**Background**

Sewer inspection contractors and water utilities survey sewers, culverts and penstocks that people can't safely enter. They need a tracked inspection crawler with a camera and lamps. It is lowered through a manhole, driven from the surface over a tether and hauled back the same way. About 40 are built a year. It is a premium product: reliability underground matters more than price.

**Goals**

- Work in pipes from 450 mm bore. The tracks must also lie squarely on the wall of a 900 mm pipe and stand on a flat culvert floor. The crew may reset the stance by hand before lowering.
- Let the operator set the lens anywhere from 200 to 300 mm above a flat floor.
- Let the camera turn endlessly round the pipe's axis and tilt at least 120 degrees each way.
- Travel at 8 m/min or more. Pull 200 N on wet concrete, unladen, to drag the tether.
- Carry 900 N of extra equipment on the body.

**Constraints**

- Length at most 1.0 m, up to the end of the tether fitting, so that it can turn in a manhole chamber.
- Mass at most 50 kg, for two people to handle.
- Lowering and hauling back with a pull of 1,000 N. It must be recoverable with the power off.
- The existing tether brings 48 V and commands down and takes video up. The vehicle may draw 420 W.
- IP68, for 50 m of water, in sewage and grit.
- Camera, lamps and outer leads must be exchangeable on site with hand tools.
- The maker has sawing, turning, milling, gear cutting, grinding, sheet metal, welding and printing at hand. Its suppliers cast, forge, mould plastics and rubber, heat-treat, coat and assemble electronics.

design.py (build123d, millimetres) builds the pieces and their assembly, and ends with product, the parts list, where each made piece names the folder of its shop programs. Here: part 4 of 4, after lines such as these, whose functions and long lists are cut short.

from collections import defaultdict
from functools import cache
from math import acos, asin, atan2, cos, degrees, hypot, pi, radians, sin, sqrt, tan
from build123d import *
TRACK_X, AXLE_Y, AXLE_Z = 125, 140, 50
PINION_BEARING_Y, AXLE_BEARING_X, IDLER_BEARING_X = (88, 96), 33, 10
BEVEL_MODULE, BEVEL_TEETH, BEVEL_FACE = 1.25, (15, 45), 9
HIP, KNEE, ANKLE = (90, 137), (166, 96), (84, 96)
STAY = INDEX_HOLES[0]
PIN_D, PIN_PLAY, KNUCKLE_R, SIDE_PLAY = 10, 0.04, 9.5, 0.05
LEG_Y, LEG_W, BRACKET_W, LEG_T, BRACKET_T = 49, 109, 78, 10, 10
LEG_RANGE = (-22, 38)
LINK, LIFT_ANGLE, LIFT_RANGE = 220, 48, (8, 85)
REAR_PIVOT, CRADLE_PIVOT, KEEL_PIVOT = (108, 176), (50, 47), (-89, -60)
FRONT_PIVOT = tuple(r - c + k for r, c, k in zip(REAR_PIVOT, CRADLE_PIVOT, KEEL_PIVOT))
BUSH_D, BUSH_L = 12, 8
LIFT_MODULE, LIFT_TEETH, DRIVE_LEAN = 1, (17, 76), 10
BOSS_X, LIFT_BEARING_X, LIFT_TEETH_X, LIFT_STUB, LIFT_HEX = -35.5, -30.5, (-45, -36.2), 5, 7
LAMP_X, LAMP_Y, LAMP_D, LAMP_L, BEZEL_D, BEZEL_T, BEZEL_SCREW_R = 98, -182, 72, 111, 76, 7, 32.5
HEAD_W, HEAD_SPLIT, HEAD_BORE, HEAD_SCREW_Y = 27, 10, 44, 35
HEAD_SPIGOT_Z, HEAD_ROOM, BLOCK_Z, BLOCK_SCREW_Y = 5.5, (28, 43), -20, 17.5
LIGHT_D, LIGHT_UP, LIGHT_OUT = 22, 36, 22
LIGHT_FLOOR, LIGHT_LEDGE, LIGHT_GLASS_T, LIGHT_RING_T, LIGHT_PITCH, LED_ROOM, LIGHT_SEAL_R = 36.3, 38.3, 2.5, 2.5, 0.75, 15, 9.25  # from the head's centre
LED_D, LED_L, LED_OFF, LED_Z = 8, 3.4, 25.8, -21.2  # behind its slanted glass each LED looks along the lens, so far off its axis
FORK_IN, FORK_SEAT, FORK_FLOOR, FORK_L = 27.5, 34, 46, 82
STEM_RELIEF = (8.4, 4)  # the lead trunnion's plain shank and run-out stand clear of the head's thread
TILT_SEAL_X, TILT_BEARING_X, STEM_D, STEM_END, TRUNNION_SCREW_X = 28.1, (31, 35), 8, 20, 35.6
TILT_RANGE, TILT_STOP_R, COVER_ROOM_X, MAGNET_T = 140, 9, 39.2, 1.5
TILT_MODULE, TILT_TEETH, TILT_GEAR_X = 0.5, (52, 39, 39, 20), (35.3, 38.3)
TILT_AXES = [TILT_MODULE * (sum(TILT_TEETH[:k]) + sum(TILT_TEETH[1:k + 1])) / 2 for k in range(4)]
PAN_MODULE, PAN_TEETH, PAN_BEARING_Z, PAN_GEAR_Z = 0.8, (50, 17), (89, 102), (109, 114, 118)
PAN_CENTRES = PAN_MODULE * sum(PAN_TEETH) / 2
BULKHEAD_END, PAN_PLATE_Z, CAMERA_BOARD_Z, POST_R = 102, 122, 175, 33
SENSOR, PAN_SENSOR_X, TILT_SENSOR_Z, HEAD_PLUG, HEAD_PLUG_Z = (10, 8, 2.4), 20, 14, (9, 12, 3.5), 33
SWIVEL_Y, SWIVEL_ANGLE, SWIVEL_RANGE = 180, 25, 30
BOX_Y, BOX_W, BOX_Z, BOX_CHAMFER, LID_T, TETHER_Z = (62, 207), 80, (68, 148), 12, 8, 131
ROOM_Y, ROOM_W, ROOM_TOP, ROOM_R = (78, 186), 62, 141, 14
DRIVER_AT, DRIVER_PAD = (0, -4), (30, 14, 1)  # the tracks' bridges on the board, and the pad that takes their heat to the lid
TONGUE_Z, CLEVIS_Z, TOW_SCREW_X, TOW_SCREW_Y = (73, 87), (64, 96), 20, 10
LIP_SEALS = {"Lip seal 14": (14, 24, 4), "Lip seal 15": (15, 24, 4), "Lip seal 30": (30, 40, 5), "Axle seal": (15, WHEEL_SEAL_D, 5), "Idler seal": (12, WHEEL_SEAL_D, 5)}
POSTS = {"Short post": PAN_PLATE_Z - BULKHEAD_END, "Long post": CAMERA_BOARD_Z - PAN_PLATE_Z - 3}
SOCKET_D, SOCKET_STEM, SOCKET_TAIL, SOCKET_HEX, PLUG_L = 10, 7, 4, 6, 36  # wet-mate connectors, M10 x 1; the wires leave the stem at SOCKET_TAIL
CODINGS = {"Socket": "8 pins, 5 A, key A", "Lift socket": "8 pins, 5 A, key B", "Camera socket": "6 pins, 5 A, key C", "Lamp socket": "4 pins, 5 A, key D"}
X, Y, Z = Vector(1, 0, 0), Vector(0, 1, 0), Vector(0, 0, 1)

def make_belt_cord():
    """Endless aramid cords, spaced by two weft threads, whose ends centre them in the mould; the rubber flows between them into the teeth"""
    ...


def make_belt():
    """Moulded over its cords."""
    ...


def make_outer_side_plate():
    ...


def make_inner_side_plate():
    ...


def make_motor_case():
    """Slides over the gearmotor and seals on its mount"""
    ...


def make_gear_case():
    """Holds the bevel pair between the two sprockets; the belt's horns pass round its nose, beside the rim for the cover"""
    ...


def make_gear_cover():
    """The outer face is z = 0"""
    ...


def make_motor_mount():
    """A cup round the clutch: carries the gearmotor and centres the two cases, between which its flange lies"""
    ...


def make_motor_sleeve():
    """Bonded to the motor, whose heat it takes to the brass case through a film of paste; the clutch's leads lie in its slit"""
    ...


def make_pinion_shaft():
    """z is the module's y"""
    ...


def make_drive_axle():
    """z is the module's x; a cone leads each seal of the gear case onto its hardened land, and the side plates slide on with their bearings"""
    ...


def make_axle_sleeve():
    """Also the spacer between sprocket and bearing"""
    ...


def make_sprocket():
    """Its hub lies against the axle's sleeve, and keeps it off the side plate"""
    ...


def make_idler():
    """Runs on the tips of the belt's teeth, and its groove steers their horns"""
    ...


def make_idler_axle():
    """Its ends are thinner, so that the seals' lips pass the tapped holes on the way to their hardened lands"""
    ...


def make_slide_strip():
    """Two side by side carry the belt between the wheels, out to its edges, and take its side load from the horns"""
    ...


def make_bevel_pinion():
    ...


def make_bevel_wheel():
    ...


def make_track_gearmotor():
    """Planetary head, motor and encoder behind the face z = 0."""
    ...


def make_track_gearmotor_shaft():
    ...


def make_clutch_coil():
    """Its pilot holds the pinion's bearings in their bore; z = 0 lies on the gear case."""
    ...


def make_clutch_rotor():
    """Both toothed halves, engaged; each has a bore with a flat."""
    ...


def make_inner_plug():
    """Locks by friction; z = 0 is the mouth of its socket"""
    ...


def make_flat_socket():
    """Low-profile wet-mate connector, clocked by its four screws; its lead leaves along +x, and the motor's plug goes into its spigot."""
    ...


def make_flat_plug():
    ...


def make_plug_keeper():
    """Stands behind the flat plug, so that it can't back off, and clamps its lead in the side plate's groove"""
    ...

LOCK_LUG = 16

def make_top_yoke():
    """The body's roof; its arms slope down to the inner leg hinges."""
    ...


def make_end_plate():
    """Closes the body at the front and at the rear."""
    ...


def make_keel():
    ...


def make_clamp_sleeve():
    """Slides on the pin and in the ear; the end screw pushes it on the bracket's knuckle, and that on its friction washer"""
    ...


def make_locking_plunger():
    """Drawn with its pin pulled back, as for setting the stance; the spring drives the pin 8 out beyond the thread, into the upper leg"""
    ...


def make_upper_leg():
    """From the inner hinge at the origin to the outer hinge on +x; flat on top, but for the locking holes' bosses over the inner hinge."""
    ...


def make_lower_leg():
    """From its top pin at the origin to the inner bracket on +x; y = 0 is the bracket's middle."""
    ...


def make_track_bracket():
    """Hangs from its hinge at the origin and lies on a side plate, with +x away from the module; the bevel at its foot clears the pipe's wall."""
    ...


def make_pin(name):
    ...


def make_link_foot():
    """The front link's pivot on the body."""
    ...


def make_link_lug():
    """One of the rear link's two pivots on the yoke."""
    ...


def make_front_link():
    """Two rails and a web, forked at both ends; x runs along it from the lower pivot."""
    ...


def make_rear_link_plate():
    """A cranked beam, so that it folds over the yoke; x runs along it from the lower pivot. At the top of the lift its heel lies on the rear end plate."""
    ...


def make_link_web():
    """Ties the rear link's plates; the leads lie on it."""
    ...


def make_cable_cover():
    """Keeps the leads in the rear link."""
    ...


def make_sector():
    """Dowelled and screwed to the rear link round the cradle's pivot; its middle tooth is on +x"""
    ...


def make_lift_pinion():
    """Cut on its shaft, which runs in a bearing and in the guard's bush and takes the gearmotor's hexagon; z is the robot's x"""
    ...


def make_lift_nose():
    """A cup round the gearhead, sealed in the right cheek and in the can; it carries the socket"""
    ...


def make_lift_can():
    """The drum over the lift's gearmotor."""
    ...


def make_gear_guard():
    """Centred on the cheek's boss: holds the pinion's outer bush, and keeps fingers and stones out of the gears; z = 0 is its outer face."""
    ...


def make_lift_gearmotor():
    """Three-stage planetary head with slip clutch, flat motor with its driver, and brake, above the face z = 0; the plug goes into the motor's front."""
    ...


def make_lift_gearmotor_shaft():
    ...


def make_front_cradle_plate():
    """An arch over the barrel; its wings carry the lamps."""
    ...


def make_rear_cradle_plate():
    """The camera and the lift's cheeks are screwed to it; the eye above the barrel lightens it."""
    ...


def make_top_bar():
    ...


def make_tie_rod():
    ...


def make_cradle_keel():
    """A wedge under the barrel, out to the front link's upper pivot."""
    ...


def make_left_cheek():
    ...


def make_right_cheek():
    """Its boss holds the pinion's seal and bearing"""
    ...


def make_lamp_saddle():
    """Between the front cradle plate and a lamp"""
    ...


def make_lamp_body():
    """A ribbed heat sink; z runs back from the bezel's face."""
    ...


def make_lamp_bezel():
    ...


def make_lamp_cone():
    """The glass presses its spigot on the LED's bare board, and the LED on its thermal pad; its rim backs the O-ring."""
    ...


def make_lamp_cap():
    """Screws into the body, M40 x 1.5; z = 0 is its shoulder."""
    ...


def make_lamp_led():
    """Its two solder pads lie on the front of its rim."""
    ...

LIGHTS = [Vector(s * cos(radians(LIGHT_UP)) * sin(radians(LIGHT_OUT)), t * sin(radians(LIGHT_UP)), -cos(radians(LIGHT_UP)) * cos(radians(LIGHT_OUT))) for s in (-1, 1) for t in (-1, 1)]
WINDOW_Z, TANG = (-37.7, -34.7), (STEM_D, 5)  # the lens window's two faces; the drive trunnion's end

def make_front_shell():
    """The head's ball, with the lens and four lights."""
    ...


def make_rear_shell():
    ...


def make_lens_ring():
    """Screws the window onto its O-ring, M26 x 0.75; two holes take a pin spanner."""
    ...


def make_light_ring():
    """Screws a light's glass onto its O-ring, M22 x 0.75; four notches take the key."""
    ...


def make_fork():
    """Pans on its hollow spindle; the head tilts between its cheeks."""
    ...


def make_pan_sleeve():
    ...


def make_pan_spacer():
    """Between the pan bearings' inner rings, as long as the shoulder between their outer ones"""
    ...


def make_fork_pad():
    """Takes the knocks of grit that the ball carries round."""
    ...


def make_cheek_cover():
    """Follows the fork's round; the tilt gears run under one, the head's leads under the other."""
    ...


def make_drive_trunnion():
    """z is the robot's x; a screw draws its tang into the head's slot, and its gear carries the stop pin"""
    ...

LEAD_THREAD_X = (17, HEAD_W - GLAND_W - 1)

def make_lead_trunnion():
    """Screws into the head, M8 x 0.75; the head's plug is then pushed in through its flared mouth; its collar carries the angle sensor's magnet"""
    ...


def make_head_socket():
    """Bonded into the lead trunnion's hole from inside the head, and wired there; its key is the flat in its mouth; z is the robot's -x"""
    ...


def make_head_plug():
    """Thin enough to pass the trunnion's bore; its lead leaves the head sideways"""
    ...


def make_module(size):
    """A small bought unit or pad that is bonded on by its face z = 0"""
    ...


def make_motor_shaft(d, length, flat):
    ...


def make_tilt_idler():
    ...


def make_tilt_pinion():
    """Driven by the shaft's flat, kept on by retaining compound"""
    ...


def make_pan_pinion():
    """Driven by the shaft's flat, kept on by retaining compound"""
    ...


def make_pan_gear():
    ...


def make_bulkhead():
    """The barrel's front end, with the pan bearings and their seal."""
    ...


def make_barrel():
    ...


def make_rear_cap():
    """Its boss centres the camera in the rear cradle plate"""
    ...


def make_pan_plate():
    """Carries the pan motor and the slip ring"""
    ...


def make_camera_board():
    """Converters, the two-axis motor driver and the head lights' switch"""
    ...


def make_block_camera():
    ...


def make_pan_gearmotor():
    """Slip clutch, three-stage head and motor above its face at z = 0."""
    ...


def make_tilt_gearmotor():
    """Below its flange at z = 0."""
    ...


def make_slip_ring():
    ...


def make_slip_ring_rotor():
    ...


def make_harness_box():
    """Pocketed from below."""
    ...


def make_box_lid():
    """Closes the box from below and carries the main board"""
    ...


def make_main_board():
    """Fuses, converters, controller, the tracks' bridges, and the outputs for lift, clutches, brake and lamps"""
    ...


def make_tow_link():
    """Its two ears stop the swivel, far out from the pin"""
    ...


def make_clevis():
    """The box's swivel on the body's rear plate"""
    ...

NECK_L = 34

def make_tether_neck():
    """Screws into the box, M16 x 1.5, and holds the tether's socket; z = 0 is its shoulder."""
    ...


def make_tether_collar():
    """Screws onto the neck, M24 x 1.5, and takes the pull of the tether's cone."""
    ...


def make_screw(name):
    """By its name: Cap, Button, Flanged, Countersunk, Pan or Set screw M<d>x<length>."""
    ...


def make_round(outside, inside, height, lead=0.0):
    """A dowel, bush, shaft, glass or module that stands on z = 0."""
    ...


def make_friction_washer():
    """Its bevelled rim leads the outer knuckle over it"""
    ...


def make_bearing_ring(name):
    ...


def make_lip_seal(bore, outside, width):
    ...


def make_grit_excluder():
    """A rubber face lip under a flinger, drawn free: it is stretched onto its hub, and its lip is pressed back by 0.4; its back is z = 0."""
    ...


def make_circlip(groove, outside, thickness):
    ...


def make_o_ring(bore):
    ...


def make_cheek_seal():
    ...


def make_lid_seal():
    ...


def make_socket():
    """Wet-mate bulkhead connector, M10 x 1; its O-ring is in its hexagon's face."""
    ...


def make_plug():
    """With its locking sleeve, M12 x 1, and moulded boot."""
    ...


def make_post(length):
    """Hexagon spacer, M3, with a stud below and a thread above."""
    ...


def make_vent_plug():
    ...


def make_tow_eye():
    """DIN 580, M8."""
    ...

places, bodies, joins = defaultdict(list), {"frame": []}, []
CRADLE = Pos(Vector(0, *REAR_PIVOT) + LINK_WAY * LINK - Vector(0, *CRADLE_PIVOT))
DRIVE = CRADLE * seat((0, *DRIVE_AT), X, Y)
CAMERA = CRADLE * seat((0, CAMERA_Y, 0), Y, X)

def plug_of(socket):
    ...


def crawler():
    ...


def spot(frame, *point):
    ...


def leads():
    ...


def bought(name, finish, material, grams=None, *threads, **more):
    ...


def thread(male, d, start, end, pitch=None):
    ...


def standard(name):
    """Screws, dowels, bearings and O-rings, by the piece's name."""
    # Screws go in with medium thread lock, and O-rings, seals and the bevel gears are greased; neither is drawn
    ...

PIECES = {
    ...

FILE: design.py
    **{name: bought(f"wet-mate bulkhead socket, {coding}, M10 x 1, with O-ring and wire tails", "brass", "brass", 20, thread(True, SOCKET_D, (0, 0, 0), (0, 0, -SOCKET_STEM), 1),
                    thread(True, 12, (0, 0, SOCKET_HEX), (0, 0, SOCKET_HEX + 8), 1)) for name, coding in CODINGS.items()},
    **{plug_of(name): bought(f"wet-mate cable plug, {coding}, with locking sleeve", "black plastic", "acetal (POM)", 12, thread(False, 12, (0, 0, 0), (0, 0, 8.5), 1)) for name, coding in CODINGS.items()},
    "Driver pad": bought("soft thermal pad 30 x 14 x 1, 5 W/mK, adhesive on one side", "grey rubber", "silicone"),
    "Flat socket": bought("low-profile wet-mate flange socket, 8 pins, 5 A, with O-ring and inner header", "black plastic", "PA6", 45),
    "Inner plug": bought("friction-lock wire plug, 8 ways, 3 A, keyed", "white plastic", "PA6", 1),
    "Flat plug": bought("low-profile wet-mate cable plug, 8 pins, 5 A, keyed", "black plastic", "PA6", 25),
    "Tether socket": bought("sealed connector insert, 12 pins, 10 A, keyed", "black plastic", "PA6", 8),
    "Friction washer": bought("friction lining washer 10.2 x 18.8 x 0.5, phenolic and aramid, friction 0.35, for bonding", "black plastic", "bakelite"),
    "Locking plunger": bought("indexing plunger M16 x 1.5 x 16, 8 mm pin, stroke 8, without rest position", "stainless steel", "stainless steel 303", 90, thread(True, 16, (0, 0, 0), (0, 0, 0.1 - LOCK_LUG), 1.5)),
    "Belt cord": bought("endless aramid cord fabric 48 x 1, 822 long, dipped for bonding to rubber, 20 kN", "#c9b458 plastic", "fabric", 25),
    "Short bush": bought("polymer plain bush 10 x 12 x 5", "grey plastic", "acetal (POM)"),
    "Bush": bought("polymer plain bush 10 x 12 x 8", "grey plastic", "acetal (POM)"),
    **{name: bought(f"rotary shaft lip seal {d} x {outside} x {width}, pressure type for 10 bar", "black rubber", "rubber NBR") for name, (d, outside, width) in LIP_SEALS.items()},
    "Grit excluder": bought("axial face seal (gamma ring) 20 x 35 x 4, stainless cup", "black rubber", "rubber NBR", 6),
    "Circlip 10": bought("DIN 471 circlip 10 x 1", "stainless steel", "stainless spring steel 301", flexible=True),
    "Circlip 25": bought("DIN 471 circlip 25 x 1.2", "stainless steel", "stainless spring steel 301", flexible=True),
    "Cheek seal": bought("O-ring 68 x 1.5", "black rubber", "rubber NBR"),
    "Lid seal": bought("O-ring 104 x 1.5", "black rubber", "rubber NBR"),
    **{name: bought(f"hexagon spacer M3 x {length}, male and female", "brass", "brass", None, thread(True, 3, (0, 0, 0), (0, 0, -6)), thread(False, 3, (0, 0, length), (0, 0, length - 8)))
       for name, length in POSTS.items()},
    "Vent plug": bought("sealing screw plug M8 with O-ring", "stainless steel", "stainless steel 316", None, thread(True, 8, (0, 0, 0), (0, 0, -7))),
    "Test plug": bought("DIN 906 taper plug M8 x 1, with thread sealant", "brass", "brass", None, thread(True, 8, (0, 0, 0), (0, 0, -8), 1)),
    "Tow eye": bought("DIN 580 lifting eye bolt M8 x 13, A4, 140 kg", "stainless steel", "stainless steel 316", None, thread(True, 8, (0, 0, 0), (0, 0, -13))),
}
THREADS = {
    "Lamp cap": [thread(True, 40, (0, 0, -14), (0, 0, -9), 1.5)],
    "Lamp body": [thread(False, 40, (0, 0, LAMP_L - 8), (0, 0, LAMP_L - 15), 1.5)],
    "Lens ring": [thread(True, 26, (0, 0, 0), (0, 0, -4), 0.75)],
    "Light ring": [thread(True, LIGHT_D, (0, 0, 0), (0, 0, LIGHT_RING_T), LIGHT_PITCH)],
    "Lead trunnion": [thread(True, STEM_D, *[(0, 0, x) for x in LEAD_THREAD_X], 0.75)],
    "Front shell": [thread(False, 26, (0, 0, -42), (0, 0, WINDOW_Z[0]), 0.75), thread(False, STEM_D, (STEM_RELIEF[1] - HEAD_W, 0, 0), (-HEAD_ROOM[0] / 2, 0, 0), 0.75),
                    *[thread(False, LIGHT_D, way * (LIGHT_LEDGE + 1.3), way * 43, LIGHT_PITCH) for way in LIGHTS]],
    "Harness box": [thread(False, 16, (0, BOX_Y[1], TETHER_Z), (0, ROOM_Y[1], TETHER_Z), 1.5)],
    "Tether neck": [thread(True, 16, (0, 0, -3), (0, 0, -13), 1.5), thread(True, 24, (0, 0, NECK_L + 3.15), (0, 0, NECK_L + 14), 1.5)],
    "Tether collar": [thread(False, 24, (0, 0, 0), (0, 0, 17), 1.5)],
}
for piece, listed in THREADS.items():
    PIECES[piece]["threads"] = listed


def hinge(name, on, moves, at, axis, **more):
    return {"name": name, "type": "hinge", "on": on, "moves": moves, "at": list(at), "axis": list(axis), **more}


def side_joints(side, s, clamp):
    """A leg's four-bar linkage, and the three shafts of its track module. In use the plunger's pin holds the leg, and the end screws of the three hinge pins, drawn to 8 N m, take up its play through three friction washers; as drawn, with the pin pulled back, these alone hold it."""
    at, track = (lambda p: (s * p[0], LEG_Y, p[1])), f"{side} track"
    return [hinge(f"{side} leg", "frame", f"{side} upper leg", at(HIP), (0, s, 0), range=list(LEG_RANGE), holds_by=[clamp, f"Upper leg-{1 + (s < 0)}"]),
            hinge(f"{side} camber", f"{side} upper leg", track, at(KNEE), (0, s, 0)),
            hinge(f"{side} lower leg", "frame", f"{side} lower leg", at(STAY), (0, s, 0)),
            hinge(f"{side} drive", track, f"{side} drive wheel", (s * TRACK_X, AXLE_Y, AXLE_Z), X),
            hinge(f"{side} idler", track, f"{side} idler", (s * TRACK_X, -AXLE_Y, AXLE_Z), X),
            hinge(f"{side} bevel pinion", track, f"{side} bevel pinion", (s * TRACK_X, PINION_BEARING_Y[1], AXLE_Z), Y)]


if __name__ == "__main__":
    order, clamps = crawler()
    assembly = Compound(children=[
        *[place * make_top_yoke() for place in places["Top yoke"]],  # Top yoke
        *[place * make_link_lug() for place in places["Link lug"]],  # Link lug
        *[place * make_round(BUSH_D, PIN_D, BUSH_L, 0.3) for place in places["Bush"]],  # Bush
        *[place * make_screw("Cap screw M4x20") for place in places["Cap screw M4x20"]],  # Cap screw M4x20
        *[place * make_round(5, 0, 20, 0.3) for place in places["Dowel 5x20"]],  # Dowel 5x20
        *[place * make_end_plate() for place in places["End plate"]],  # End plate
        *[place * make_link_foot() for place in places["Link foot"]],  # Link foot
        *[place * make_screw("Cap screw M6x20") for place in places["Cap screw M6x20"]],  # Cap screw M6x20
        *[place * make_screw("Button screw M8x25") for place in places["Button screw M8x25"]],  # Button screw M8x25
        *[place * make_keel() for place in places["Keel"]],  # Keel
        *[place * make_screw("Cap screw M6x45") for place in places["Cap screw M6x45"]],  # Cap screw M6x45
        *[place * make_clevis() for place in places["Clevis"]],  # Clevis
        *[place * make_screw("Cap screw M6x35") for place in places["Cap screw M6x35"]],  # Cap screw M6x35
        *[place * make_front_link() for place in places["Front link"]],  # Front link
        *[place * make_pin("Front link pin") for place in places["Front link pin"]],  # Front link pin
        *[place * make_screw("Flanged screw M6x10") for place in places["Flanged screw M6x10"]],  # Flanged screw M6x10
        *[place * make_upper_leg() for place in places["Upper leg"]],  # Upper leg
        *[place * make_friction_washer() for place in places["Friction washer"]],  # Friction washer
        *[place * make_pin("Body hinge pin") for place in places["Body hinge pin"]],  # Body hinge pin
        *[place * make_locking_plunger() for place in places["Locking plunger"]],  # Locking plunger
        *[place * make_lower_leg() for place in places["Lower leg"]],  # Lower leg
        *[place * make_pin("Stay pin") for place in places["Stay pin"]],  # Stay pin
        *[place * make_screw("Flanged screw M6x22") for place in places["Flanged screw M6x22"]],  # Flanged screw M6x22
        *[place * make_pinion_shaft() for place in places["Pinion shaft"]],  # Pinion shaft
        *[place * make_bearing_ring("Bearing 6000 inner") for place in places["Bearing 6000 inner"]],  # Bearing 6000 inner
        *[place * make_bearing_ring("Bearing 6000 outer") for place in places["Bearing 6000 outer"]],  # Bearing 6000 outer
        *[place * make_circlip(9.6, 12.8, 1) for place in places["Circlip 10"]],  # Circlip 10
        *[place * make_bevel_pinion() for place in places["Bevel pinion"]],  # Bevel pinion
        *[place * make_round(3, 0, 14, 0.3) for place in places["Dowel 3x14"]],  # Dowel 3x14
        *[place * make_drive_axle() for place in places["Drive axle"]],  # Drive axle
        *[place * make_bevel_wheel() for place in places["Bevel wheel"]],  # Bevel wheel
        *[place * make_round(5, 0, 24, 0.3) for place in places["Dowel 5x24"]],  # Dowel 5x24
        *[place * make_gear_cover() for place in places["Gear cover"]],  # Gear cover
        *[place * make_lip_seal(*LIP_SEALS["Lip seal 15"]) for place in places["Lip seal 15"]],  # Lip seal 15
        *[place * make_o_ring(55) for place in places["O-ring 55"]],  # O-ring 55
        *[place * make_motor_mount() for place in places["Motor mount"]],  # Motor mount
        *[place * make_track_gearmotor() for place in places["Track gearmotor"]],  # Track gearmotor
        *[place * make_track_gearmotor_shaft() for place in places["Track gearmotor shaft"]],  # Track gearmotor shaft
        *[place * make_screw("Cap screw M3x8") for place in places["Cap screw M3x8"]],  # Cap screw M3x8
        *[place * make_clutch_coil() for place in places["Clutch coil"]],  # Clutch coil
        *[place * make_clutch_rotor() for place in places["Clutch rotor"]],  # Clutch rotor
        *[place * make_o_ring(43) for place in places["O-ring 43"]],  # O-ring 43
        *[place * make_idler() for place in places["Idler"]],  # Idler
        *[place * make_bearing_ring("Bearing 6001 inner") for place in places["Bearing 6001 inner"]],  # Bearing 6001 inner
        *[place * make_bearing_ring("Bearing 6001 outer") for place in places["Bearing 6001 outer"]],  # Bearing 6001 outer
        *[place * make_idler_axle() for place in places["Idler axle"]],  # Idler axle
        *[place * make_lip_seal(*LIP_SEALS["Idler seal"]) for place in places["Idler seal"]],  # Idler seal
        *[place * make_lip_seal(*LIP_SEALS["Axle seal"]) for place in places["Axle seal"]],  # Axle seal
        *[place * make_axle_sleeve() for place in places["Axle sleeve"]],  # Axle sleeve
        *[place * make_gear_case() for place in places["Gear case"]],  # Gear case
        *[place * make_round(5, 0, 12, 0.3) for place in places["Dowel 5x12"]],  # Dowel 5x12
        *[place * make_screw("Countersunk screw M2.5x8") for place in places["Countersunk screw M2.5x8"]],  # Countersunk screw M2.5x8
        *[place * make_screw("Countersunk screw M3x8") for place in places["Countersunk screw M3x8"]],  # Countersunk screw M3x8
        *[place * make_screw("Countersunk screw M3x10") for place in places["Countersunk screw M3x10"]],  # Countersunk screw M3x10
        *[place * make_motor_sleeve() for place in places["Motor sleeve"]],  # Motor sleeve
        *[place * make_motor_case() for place in places["Motor case"]],  # Motor case
        *[place * make_screw("Set screw M8x8") for place in places["Test plug"]],  # Test plug
        *[place * make_flat_socket() for place in places["Flat socket"]],  # Flat socket
        *[place * make_flat_plug() for place in places["Flat plug"]],  # Flat plug
        *[place * make_inner_plug() for place in places["Inner plug"]],  # Inner plug
        *[place * make_screw("Cap screw M3x12") for place in places["Cap screw M3x12"]],  # Cap screw M3x12
        *[place * make_plug_keeper() for place in places["Plug keeper"]],  # Plug keeper
        *[place * make_slide_strip() for place in places["Slide strip"]],  # Slide strip
        *[place * make_screw("Countersunk screw M4x12") for place in places["Countersunk screw M4x12"]],  # Countersunk screw M4x12
        *[place * make_sprocket() for place in places["Sprocket"]],  # Sprocket
        *[place * make_grit_excluder() for place in places["Grit excluder"]],  # Grit excluder
        *[place * make_outer_side_plate() for place in places["Outer side plate"]],  # Outer side plate
        *[place * make_screw("Cap screw M5x20") for place in places["Cap screw M5x20"]],  # Cap screw M5x20
        *[place * make_belt() for place in places["Belt"]],  # Belt
        *[place * make_belt_cord() for place in places["Belt cord"]],  # Belt cord
        *[place * make_inner_side_plate() for place in places["Inner side plate"]],  # Inner side plate
        *[place * make_screw("Cap screw M5x30") for place in places["Cap screw M5x30"]],  # Cap screw M5x30
        *[place * make_track_bracket() for place in places["Track bracket"]],  # Track bracket
        *[place * make_screw("Cap screw M6x12") for place in places["Cap screw M6x12"]],  # Cap screw M6x12
        *[place * make_pin("Track hinge pin") for place in places["Track hinge pin"]],  # Track hinge pin
        *[place * make_clamp_sleeve() for place in places["Clamp sleeve"]],  # Clamp sleeve
        *[place * make_harness_box() for place in places["Harness box"]],  # Harness box
        *[place * make_tow_link() for place in places["Tow link"]],  # Tow link
        *[place * make_screw("Cap screw M6x60") for place in places["Cap screw M6x60"]],  # Cap screw M6x60
        *[place * make_socket() for place in places["Socket"]],  # Socket
        *[place * make_plug() for place in places["Plug"]],  # Plug
        *[place * make_socket() for place in places["Lift socket"]],  # Lift socket
        *[place * make_plug() for place in places["Lift plug"]],  # Lift plug
        *[place * make_socket() for place in places["Camera socket"]],  # Camera socket
        *[place * make_plug() for place in places["Camera plug"]],  # Camera plug
        *[place * make_socket() for place in places["Lamp socket"]],  # Lamp socket
        *[place * make_plug() for place in places["Lamp plug"]],  # Lamp plug
        *[place * make_o_ring(21) for place in places["O-ring 21"]],  # O-ring 21
        *[place * make_tether_neck() for place in places["Tether neck"]],  # Tether neck
        *[place * make_round(15.9, 0, 20, 0.5) for place in places["Tether socket"]],  # Tether socket
        *[place * make_tether_collar() for place in places["Tether collar"]],  # Tether collar
        *[place * make_tow_eye() for place in places["Tow eye"]],  # Tow eye
        *[place * make_vent_plug() for place in places["Vent plug"]],  # Vent plug
        *[place * make_screw("Button screw M5x6") for place in places["Button screw M5x6"]],  # Button screw M5x6
        *[place * make_box_lid() for place in places["Box lid"]],  # Box lid
        *[place * make_module(DRIVER_PAD) for place in places["Driver pad"]],  # Driver pad
        *[place * make_lid_seal() for place in places["Lid seal"]],  # Lid seal
        *[place * make_main_board() for place in places["Main board"]],  # Main board
        *[place * make_screw("Button screw M3x8") for place in places["Button screw M3x8"]],  # Button screw M3x8
        *[place * make_screw("Cap screw M4x12") for place in places["Cap screw M4x12"]],  # Cap screw M4x12
        *[place * make_pin("Swivel pin") for place in places["Swivel pin"]],  # Swivel pin
        *[place * make_link_web() for place in places["Link web"]],  # Link web
        *[place * make_rear_link_plate() for place in places["Rear link plate"]],  # Rear link plate
        *[place * make_screw("Button screw M5x16") for place in places["Button screw M5x16"]],  # Button screw M5x16
        *[place * make_sector() for place in places["Sector"]],  # Sector
        *[place * make_round(5, 0, 14, 0.3) for place in places["Dowel 5x14"]],  # Dowel 5x14
        *[place * make_cable_cover() for place in places["Cable cover"]],  # Cable cover
        *[place * make_pin("Rear link pin") for place in places["Rear link pin"]],  # Rear link pin
        *[place * make_rear_cradle_plate() for place in places["Rear cradle plate"]],  # Rear cradle plate
        *[place * make_left_cheek() for place in places["Left cheek"]],  # Left cheek
        *[place * make_screw("Cap screw M4x16") for place in places["Cap screw M4x16"]],  # Cap screw M4x16

        *[place * make_right_cheek() for place in places["Right cheek"]],  # Right cheek
        *[place * make_cradle_keel() for place in places["Cradle keel"]],  # Cradle keel
        *[place * make_front_shell() for place in places["Front shell"]],  # Front shell
        *[place * make_block_camera() for place in places["Block camera"]],  # Block camera
        *[place * make_screw("Cap screw M2.5x6") for place in places["Cap screw M2.5x6"]],  # Cap screw M2.5x6
        *[place * make_o_ring(20) for place in places["O-ring 20"]],  # O-ring 20
        *[place * make_round(24.8, 0, 3) for place in places["Lens window"]],  # Lens window
        *[place * make_lens_ring() for place in places["Lens ring"]],  # Lens ring
        *[place * make_round(LED_D, 0, LED_L) for place in places["Head LED"]],  # Head LED
        *[place * make_round(LIGHT_D - 1, 0, LIGHT_GLASS_T) for place in places["Light glass"]],  # Light glass
        *[place * make_o_ring(17) for place in places["O-ring 17"]],  # O-ring 17
        *[place * make_light_ring() for place in places["Light ring"]],  # Light ring
        *[place * make_rear_shell() for place in places["Rear shell"]],  # Rear shell
        *[place * make_o_ring(41) for place in places["O-ring 41"]],  # O-ring 41
        *[place * make_screw("Cap screw M3x25") for place in places["Cap screw M3x25"]],  # Cap screw M3x25
        *[place * make_fork() for place in places["Fork"]],  # Fork
        *[place * make_pan_sleeve() for place in places["Pan sleeve"]],  # Pan sleeve
        *[place * make_pan_spacer() for place in places["Pan spacer"]],  # Pan spacer
        *[place * make_o_ring(12) for place in places["O-ring 12"]],  # O-ring 12
        *[place * make_fork_pad() for place in places["Fork pad"]],  # Fork pad
        *[place * make_screw("Button screw M3x6") for place in places["Button screw M3x6"]],  # Button screw M3x6
        *[place * make_bearing_ring("Bearing 6701 inner") for place in places["Bearing 6701 inner"]],  # Bearing 6701 inner
        *[place * make_bearing_ring("Bearing 6701 outer") for place in places["Bearing 6701 outer"]],  # Bearing 6701 outer
        *[place * make_drive_trunnion() for place in places["Drive trunnion"]],  # Drive trunnion
        *[place * make_lead_trunnion() for place in places["Lead trunnion"]],  # Lead trunnion
        *[place * make_o_ring(8) for place in places["O-ring 8"]],  # O-ring 8
        *[place * make_round(3, 0, 6, 0.3) for place in places["Dowel 3x6"]],  # Dowel 3x6
        *[place * make_screw("Cap screw M2.5x20") for place in places["Cap screw M2.5x20"]],  # Cap screw M2.5x20
        *[place * make_round(18, 14, MAGNET_T) for place in places["Tilt magnet"]],  # Tilt magnet
        *[place * make_module(SENSOR) for place in places["Angle sensor"]],  # Angle sensor
        *[place * make_module(HEAD_PLUG) for place in places["Head connector"]],  # Head connector
        *[place * make_head_socket() for place in places["Head socket"]],  # Head socket
        *[place * make_head_plug() for place in places["Head plug"]],  # Head plug
        *[place * make_tilt_gearmotor() for place in places["Tilt gearmotor"]],  # Tilt gearmotor
        *[place * make_motor_shaft(3, 11.4, 3.2) for place in places["Tilt gearmotor shaft"]],  # Tilt gearmotor shaft
        *[place * make_tilt_pinion() for place in places["Tilt pinion"]],  # Tilt pinion
        *[place * make_screw("Cap screw M2x5") for place in places["Cap screw M2x5"]],  # Cap screw M2x5
        *[place * make_round(3, 0, 8, 0.3) for place in places["Dowel 3x8"]],  # Dowel 3x8
        *[place * make_tilt_idler() for place in places["Tilt idler"]],  # Tilt idler
        *[place * make_cheek_cover() for place in places["Cheek cover"]],  # Cheek cover
        *[place * make_cheek_seal() for place in places["Cheek seal"]],  # Cheek seal
        *[place * make_screw("Pan screw M2.5x6") for place in places["Pan screw M2.5x6"]],  # Pan screw M2.5x6
        *[place * make_bulkhead() for place in places["Bulkhead"]],  # Bulkhead
        *[place * make_bearing_ring("Bearing 6805 inner") for place in places["Bearing 6805 inner"]],  # Bearing 6805 inner
        *[place * make_bearing_ring("Bearing 6805 outer") for place in places["Bearing 6805 outer"]],  # Bearing 6805 outer
        *[place * make_lip_seal(*LIP_SEALS["Lip seal 30"]) for place in places["Lip seal 30"]],  # Lip seal 30
        *[place * make_o_ring(78) for place in places["O-ring 78"]],  # O-ring 78
        *[place * make_pan_gear() for place in places["Pan gear"]],  # Pan gear
        *[place * make_screw("Set screw M3x4") for place in places["Set screw M3x4"]],  # Set screw M3x4
        *[place * make_circlip(23.9, 30, 1.2) for place in places["Circlip 25"]],  # Circlip 25
        *[place * make_round(30, 25.1, MAGNET_T) for place in places["Pan magnet"]],  # Pan magnet
        *[place * make_post(POSTS["Short post"]) for place in places["Short post"]],  # Short post
        *[place * make_pan_plate() for place in places["Pan plate"]],  # Pan plate
        *[place * make_pan_gearmotor() for place in places["Pan gearmotor"]],  # Pan gearmotor
        *[place * make_motor_shaft(4, 15.4, 5) for place in places["Pan gearmotor shaft"]],  # Pan gearmotor shaft
        *[place * make_screw("Cap screw M2x6") for place in places["Cap screw M2x6"]],  # Cap screw M2x6
        *[place * make_pan_pinion() for place in places["Pan pinion"]],  # Pan pinion
        *[place * make_slip_ring() for place in places["Slip ring"]],  # Slip ring
        *[place * make_slip_ring_rotor() for place in places["Slip ring rotor"]],  # Slip ring rotor
        *[place * make_post(POSTS["Long post"]) for place in places["Long post"]],  # Long post
        *[place * make_camera_board() for place in places["Camera board"]],  # Camera board
        *[place * make_barrel() for place in places["Barrel"]],  # Barrel
        *[place * make_rear_cap() for place in places["Rear cap"]],  # Rear cap
        *[place * make_top_bar() for place in places["Top bar"]],  # Top bar
        *[place * make_screw("Cap screw M8x20") for place in places["Cap screw M8x20"]],  # Cap screw M8x20
        *[place * make_tie_rod() for place in places["Tie rod"]],  # Tie rod
        *[place * make_screw("Button screw M6x20") for place in places["Button screw M6x20"]],  # Button screw M6x20
        *[place * make_front_cradle_plate() for place in places["Front cradle plate"]],  # Front cradle plate
        *[place * make_lamp_body() for place in places["Lamp body"]],  # Lamp body
        *[place * make_round(28, 0, 1) for place in places["Thermal pad"]],  # Thermal pad
        *[place * make_lamp_led() for place in places["Lamp LED"]],  # Lamp LED
        *[place * make_lamp_cone() for place in places["Lamp cone"]],  # Lamp cone
        *[place * make_o_ring(50) for place in places["O-ring 50"]],  # O-ring 50
        *[place * make_round(56.8, 0, 4) for place in places["Lamp glass"]],  # Lamp glass
        *[place * make_round(56.8, 50.4, 1) for place in places["Lamp gasket"]],  # Lamp gasket
        *[place * make_lamp_bezel() for place in places["Lamp bezel"]],  # Lamp bezel
        *[place * make_screw("Button screw M3x12") for place in places["Button screw M3x12"]],  # Button screw M3x12
        *[place * make_round(28, 0, 22) for place in places["Lamp driver"]],  # Lamp driver
        *[place * make_lamp_cap() for place in places["Lamp cap"]],  # Lamp cap
        *[place * make_o_ring(39) for place in places["O-ring 39"]],  # O-ring 39
        *[place * make_lamp_saddle() for place in places["Lamp saddle"]],  # Lamp saddle
        *[place * make_screw("Button screw M5x20") for place in places["Button screw M5x20"]],  # Button screw M5x20
        *[place * make_lift_nose() for place in places["Lift nose"]],  # Lift nose
        *[place * make_o_ring(33) for place in places["O-ring 33"]],  # O-ring 33
        *[place * make_bearing_ring("Bearing 6901 inner") for place in places["Bearing 6901 inner"]],  # Bearing 6901 inner
        *[place * make_bearing_ring("Bearing 6901 outer") for place in places["Bearing 6901 outer"]],  # Bearing 6901 outer
        *[place * make_lip_seal(*LIP_SEALS["Lip seal 14"]) for place in places["Lip seal 14"]],  # Lip seal 14
        *[place * make_lift_pinion() for place in places["Lift pinion"]],  # Lift pinion
        *[place * make_lift_gearmotor() for place in places["Lift gearmotor"]],  # Lift gearmotor
        *[place * make_lift_gearmotor_shaft() for place in places["Lift gearmotor shaft"]],  # Lift gearmotor shaft
        *[place * make_gear_guard() for place in places["Gear guard"]],  # Gear guard
        *[place * make_round(BUSH_D, PIN_D, LIFT_STUB, 0.3) for place in places["Short bush"]],  # Short bush
        *[place * make_screw("Button screw M4x40") for place in places["Button screw M4x40"]],  # Button screw M4x40
        *[place * make_lift_can() for place in places["Lift can"]],  # Lift can
        *[place * make_screw("Set screw M4x5") for place in places["Set screw M4x5"]],  # Set screw M4x5
        *[place * make_pin("Sector pin") for place in places["Sector pin"]],  # Sector pin
    ])
    SIDES = (("left", 1, 1), ("right", -1, 2))
    product = {
        "name": "Tracked pipe inspection crawler",
        "yearly": 40,
        "pieces": {name: PIECES.get(name) or standard(name) for name in places},
        "bodies": bodies,
        "joins": joins,
        "joints": [
            *[joint for side, s, _ in SIDES for joint in side_joints(side, s, clamps[side])],
            hinge("rear link", "frame", "rear link", (0, *REAR_PIVOT), -X),
            hinge("front link", "frame", "front link", (0, *FRONT_PIVOT), -X),
            hinge("lift", "rear link", "cradle", spot(CRADLE, 0, *CRADLE_PIVOT), X, range=[a - LIFT_ANGLE for a in LIFT_RANGE]),
            hinge("lift pinion", "cradle", "lift pinion", spot(DRIVE, 0, 0, -20), X),
            hinge("pan", "cradle", "fork", spot(CAMERA, 0, 0, BULKHEAD_END), Y),
            hinge("pan pinion", "cradle", "pan pinion", spot(CAMERA, 0, -PAN_CENTRES, PAN_PLATE_Z), Y),
            hinge("tilt", "fork", "head", spot(CAMERA, 0, 0, 0), -X, range=[-TILT_RANGE, TILT_RANGE]),
            *[hinge(name, "fork", name, spot(CAMERA, FORK_SEAT, 0, z), -X) for name, z in zip(("tilt idler 1", "tilt idler 2", "tilt pinion"), TILT_AXES[1:])],
            # The box trails freely between its stops, and the tether's pull lines it up
            hinge("swivel", "frame", "harness box", (0, SWIVEL_Y, sum(TONGUE_Z) / 2), Z, range=[SWIVEL_ANGLE - SWIVEL_RANGE, SWIVEL_ANGLE + SWIVEL_RANGE], holds_by="load"),
        ],
        "stops": [*[{"joint": "swivel", "at": SWIVEL_ANGLE + s * SWIVEL_RANGE, "between": ["Tow link-1", "Clevis-1"]} for s in (-1, 1)],
                  *[{"joint": "tilt", "at": s * TILT_RANGE, "between": ["Dowel 3x6-1", "Cheek cover-1"]} for s in (-1, 1)],
                  {"joint": "lift", "at": LIFT_RANGE[0] - LIFT_ANGLE, "between": ["Rear cradle plate-1", "Front link-1"]},
                  {"joint": "lift", "at": LIFT_RANGE[1] - LIFT_ANGLE, "between": ["Rear link plate-1", "End plate-2"]}],
        "loops": [*[{"between": [f"{side} lower leg", f"{side} track"], "at": [s * ANKLE[0], LEG_Y, ANKLE[1]], "axis": list(Y)} for side, s, _ in SIDES],
                  {"between": ["front link", "cradle"], "at": spot(CRADLE, 0, *KEEL_PIVOT), "axis": list(X)}],
        "couples": [
            *[{"follows": f"{side} bevel pinion", "drive": f"{side} drive", "ratio": -s * BEVEL_TEETH[1] / BEVEL_TEETH[0], "between": [f"Bevel pinion-{n}", f"Bevel wheel-{n}"]} for side, s, n in SIDES],
            *[{"follows": f"{side} idler", "drive": f"{side} drive", "between": [f"Idler-{n}", f"Sprocket-{k}"], "belt": f"Belt-{n}"} for side, _, n in SIDES for k in (2 * n - 1, 2 * n)],
            {"follows": "lift pinion", "drive": "lift", "ratio": LIFT_TEETH[1] / LIFT_TEETH[0], "between": ["Lift pinion-1", "Sector-1"]},
            {"follows": "pan pinion", "drive": "pan", "ratio": -PAN_TEETH[0] / PAN_TEETH[1], "between": ["Pan pinion-1", "Pan gear-1"]},
            {"follows": "tilt idler 1", "drive": "tilt", "ratio": -TILT_TEETH[0] / TILT_TEETH[1], "between": ["Tilt idler-1", "Drive trunnion-1"]},
            {"follows": "tilt idler 2", "drive": "tilt idler 1", "ratio": -1, "between": ["Tilt idler-2", "Tilt idler-1"]},
            {"follows": "tilt pinion", "drive": "tilt idler 2", "ratio": -TILT_TEETH[2] / TILT_TEETH[3], "between": ["Tilt pinion-1", "Tilt idler-2"]},
        ],
        "drives": [
            # Each track's tooth clutch is drawn closed, its rotor fast to both shafts; without power it opens
            *[{"joint": f"{side} drive", "by": [f"Track gearmotor-{n}", f"Track gearmotor shaft-{n}"], "rated": 10, "peak": 15, "speed": 210} for side, _, n in SIDES],
            {"joint": "lift", "by": ["Lift gearmotor-1", "Lift gearmotor shaft-1"], "rated": 33, "peak": 42, "speed": 5, "brake": True},
            {"joint": "pan", "by": ["Pan gearmotor-1", "Pan gearmotor shaft-1"], "rated": 1.2, "peak": 1.5, "speed": 26},
            {"joint": "tilt", "by": ["Tilt gearmotor-1", "Tilt gearmotor shaft-1"], "rated": 0.5, "peak": 0.7, "speed": 7},
        ],
        "tools": [{"on": "Front shell-1", "at": spot(CAMERA, 0, 0, WINDOW_Z[0]), "payload_kg": 0}],
        # It runs on the two belts, which these sprockets drive
        "rolls": {"along": [0, -1, 0], "wheels": [[f"{side} drive", f"Sprocket-{2 * n - 1}"] for side, _, n in SIDES]},
        # Supply: the tether brings 48 V, 10 A from the controller at the surface, whose stop button opens it; the lift's brake then closes and the clutches open. All loads at their peaks take 8 A.
        # Rails on the main board: DRIVE 48 V, fused 8 A; LIFT 48 V from DRIVE, fused 1 A; AUX 48 V, fused 4 A; 5 V, 0.5 A from AUX.
        # On the camera board: 12 V, 3.5 A from AUX, fused 1.5 A; 3.3 V, 0.3 A from 12 V.
        # Track motors (2 A, 3 A peak): two interlocked full bridges on DRIVE, Q11 to Q14 and Q21 to Q24; U4, with the flip-flops U7 and U8, ends each pulse at 2.6 A, which is 8 N m at the 10 N m clutch.
        # Their clutches (0.15 A): from DRIVE through F4 and F5, 250 mA, switched by Q1 and Q2. Their encoders: 5 V, to U2. All by J2 and J3 and the 6 mm track leads.
        # Lift motor (0.8 A peak): its own driver on LIFT; its slip clutch yields at 42 N m of the lift, to the motor or to a load from outside. U2 gives speed and direction, counts its Hall pulses and reads its current at R30.
        # After each start, and on command after a slip, the lift runs down onto its rest, which U2 knows by that current, and counts from there. Its brake: Q3. All by J4, a Nano-Fit header that no other plug fits, and the 5 mm lift lead.
        # Lamps (0.56 A): AUX and a dimming line by J5 and J6 and the 5 mm lamp leads, to the driver in each lamp.
        # Camera: AUX, the RS-485 bus and the video pair by J7 and the 6 mm camera lead, to the camera board, which carries the inclinometer and, at its J1, the bus's TVS array D2.
        # Pan motor and its angle sensor: U6 and U3, by J3 of that board. Tilt motor and its angle sensor (U7, U3), head lights (Q1, 1 A) and block camera (12 V, zoom line, video): by its J2, the slip ring and the head's plug.
        # Both angle sensors are absolute and read the output, beyond the slip clutch.
        "cables": leads(),
        "order": order,
        "show": [
            {"move": {"lift": LIFT_RANGE[0] - LIFT_ANGLE}, "seconds": 1},
            {"light": True, "move": {"roll": 400}, "seconds": 1.5},
            {"move": {"lift": LIFT_RANGE[1] - LIFT_ANGLE - 5, "tilt": 90}, "seconds": 1.5},
            {"move": {"pan": 360}, "seconds": 2, "steady": True},
            {"move": {"lift": 0, "tilt": 0}, "seconds": 1},
        ],
        "carries": [{"on": ["Top yoke-1"], "newtons": 900}],
        "spec": {"grams": 42800, "volts": 48, "watts": 420, "ip": 68,
                 "loads": [{"on": "Tow eye-1", "newtons": 1000, "way": [round(sin(radians(SWIVEL_ANGLE)), 3), round(cos(radians(SWIVEL_ANGLE)), 3), 0]}]},  # lowered and hauled back by its tow eye
    }
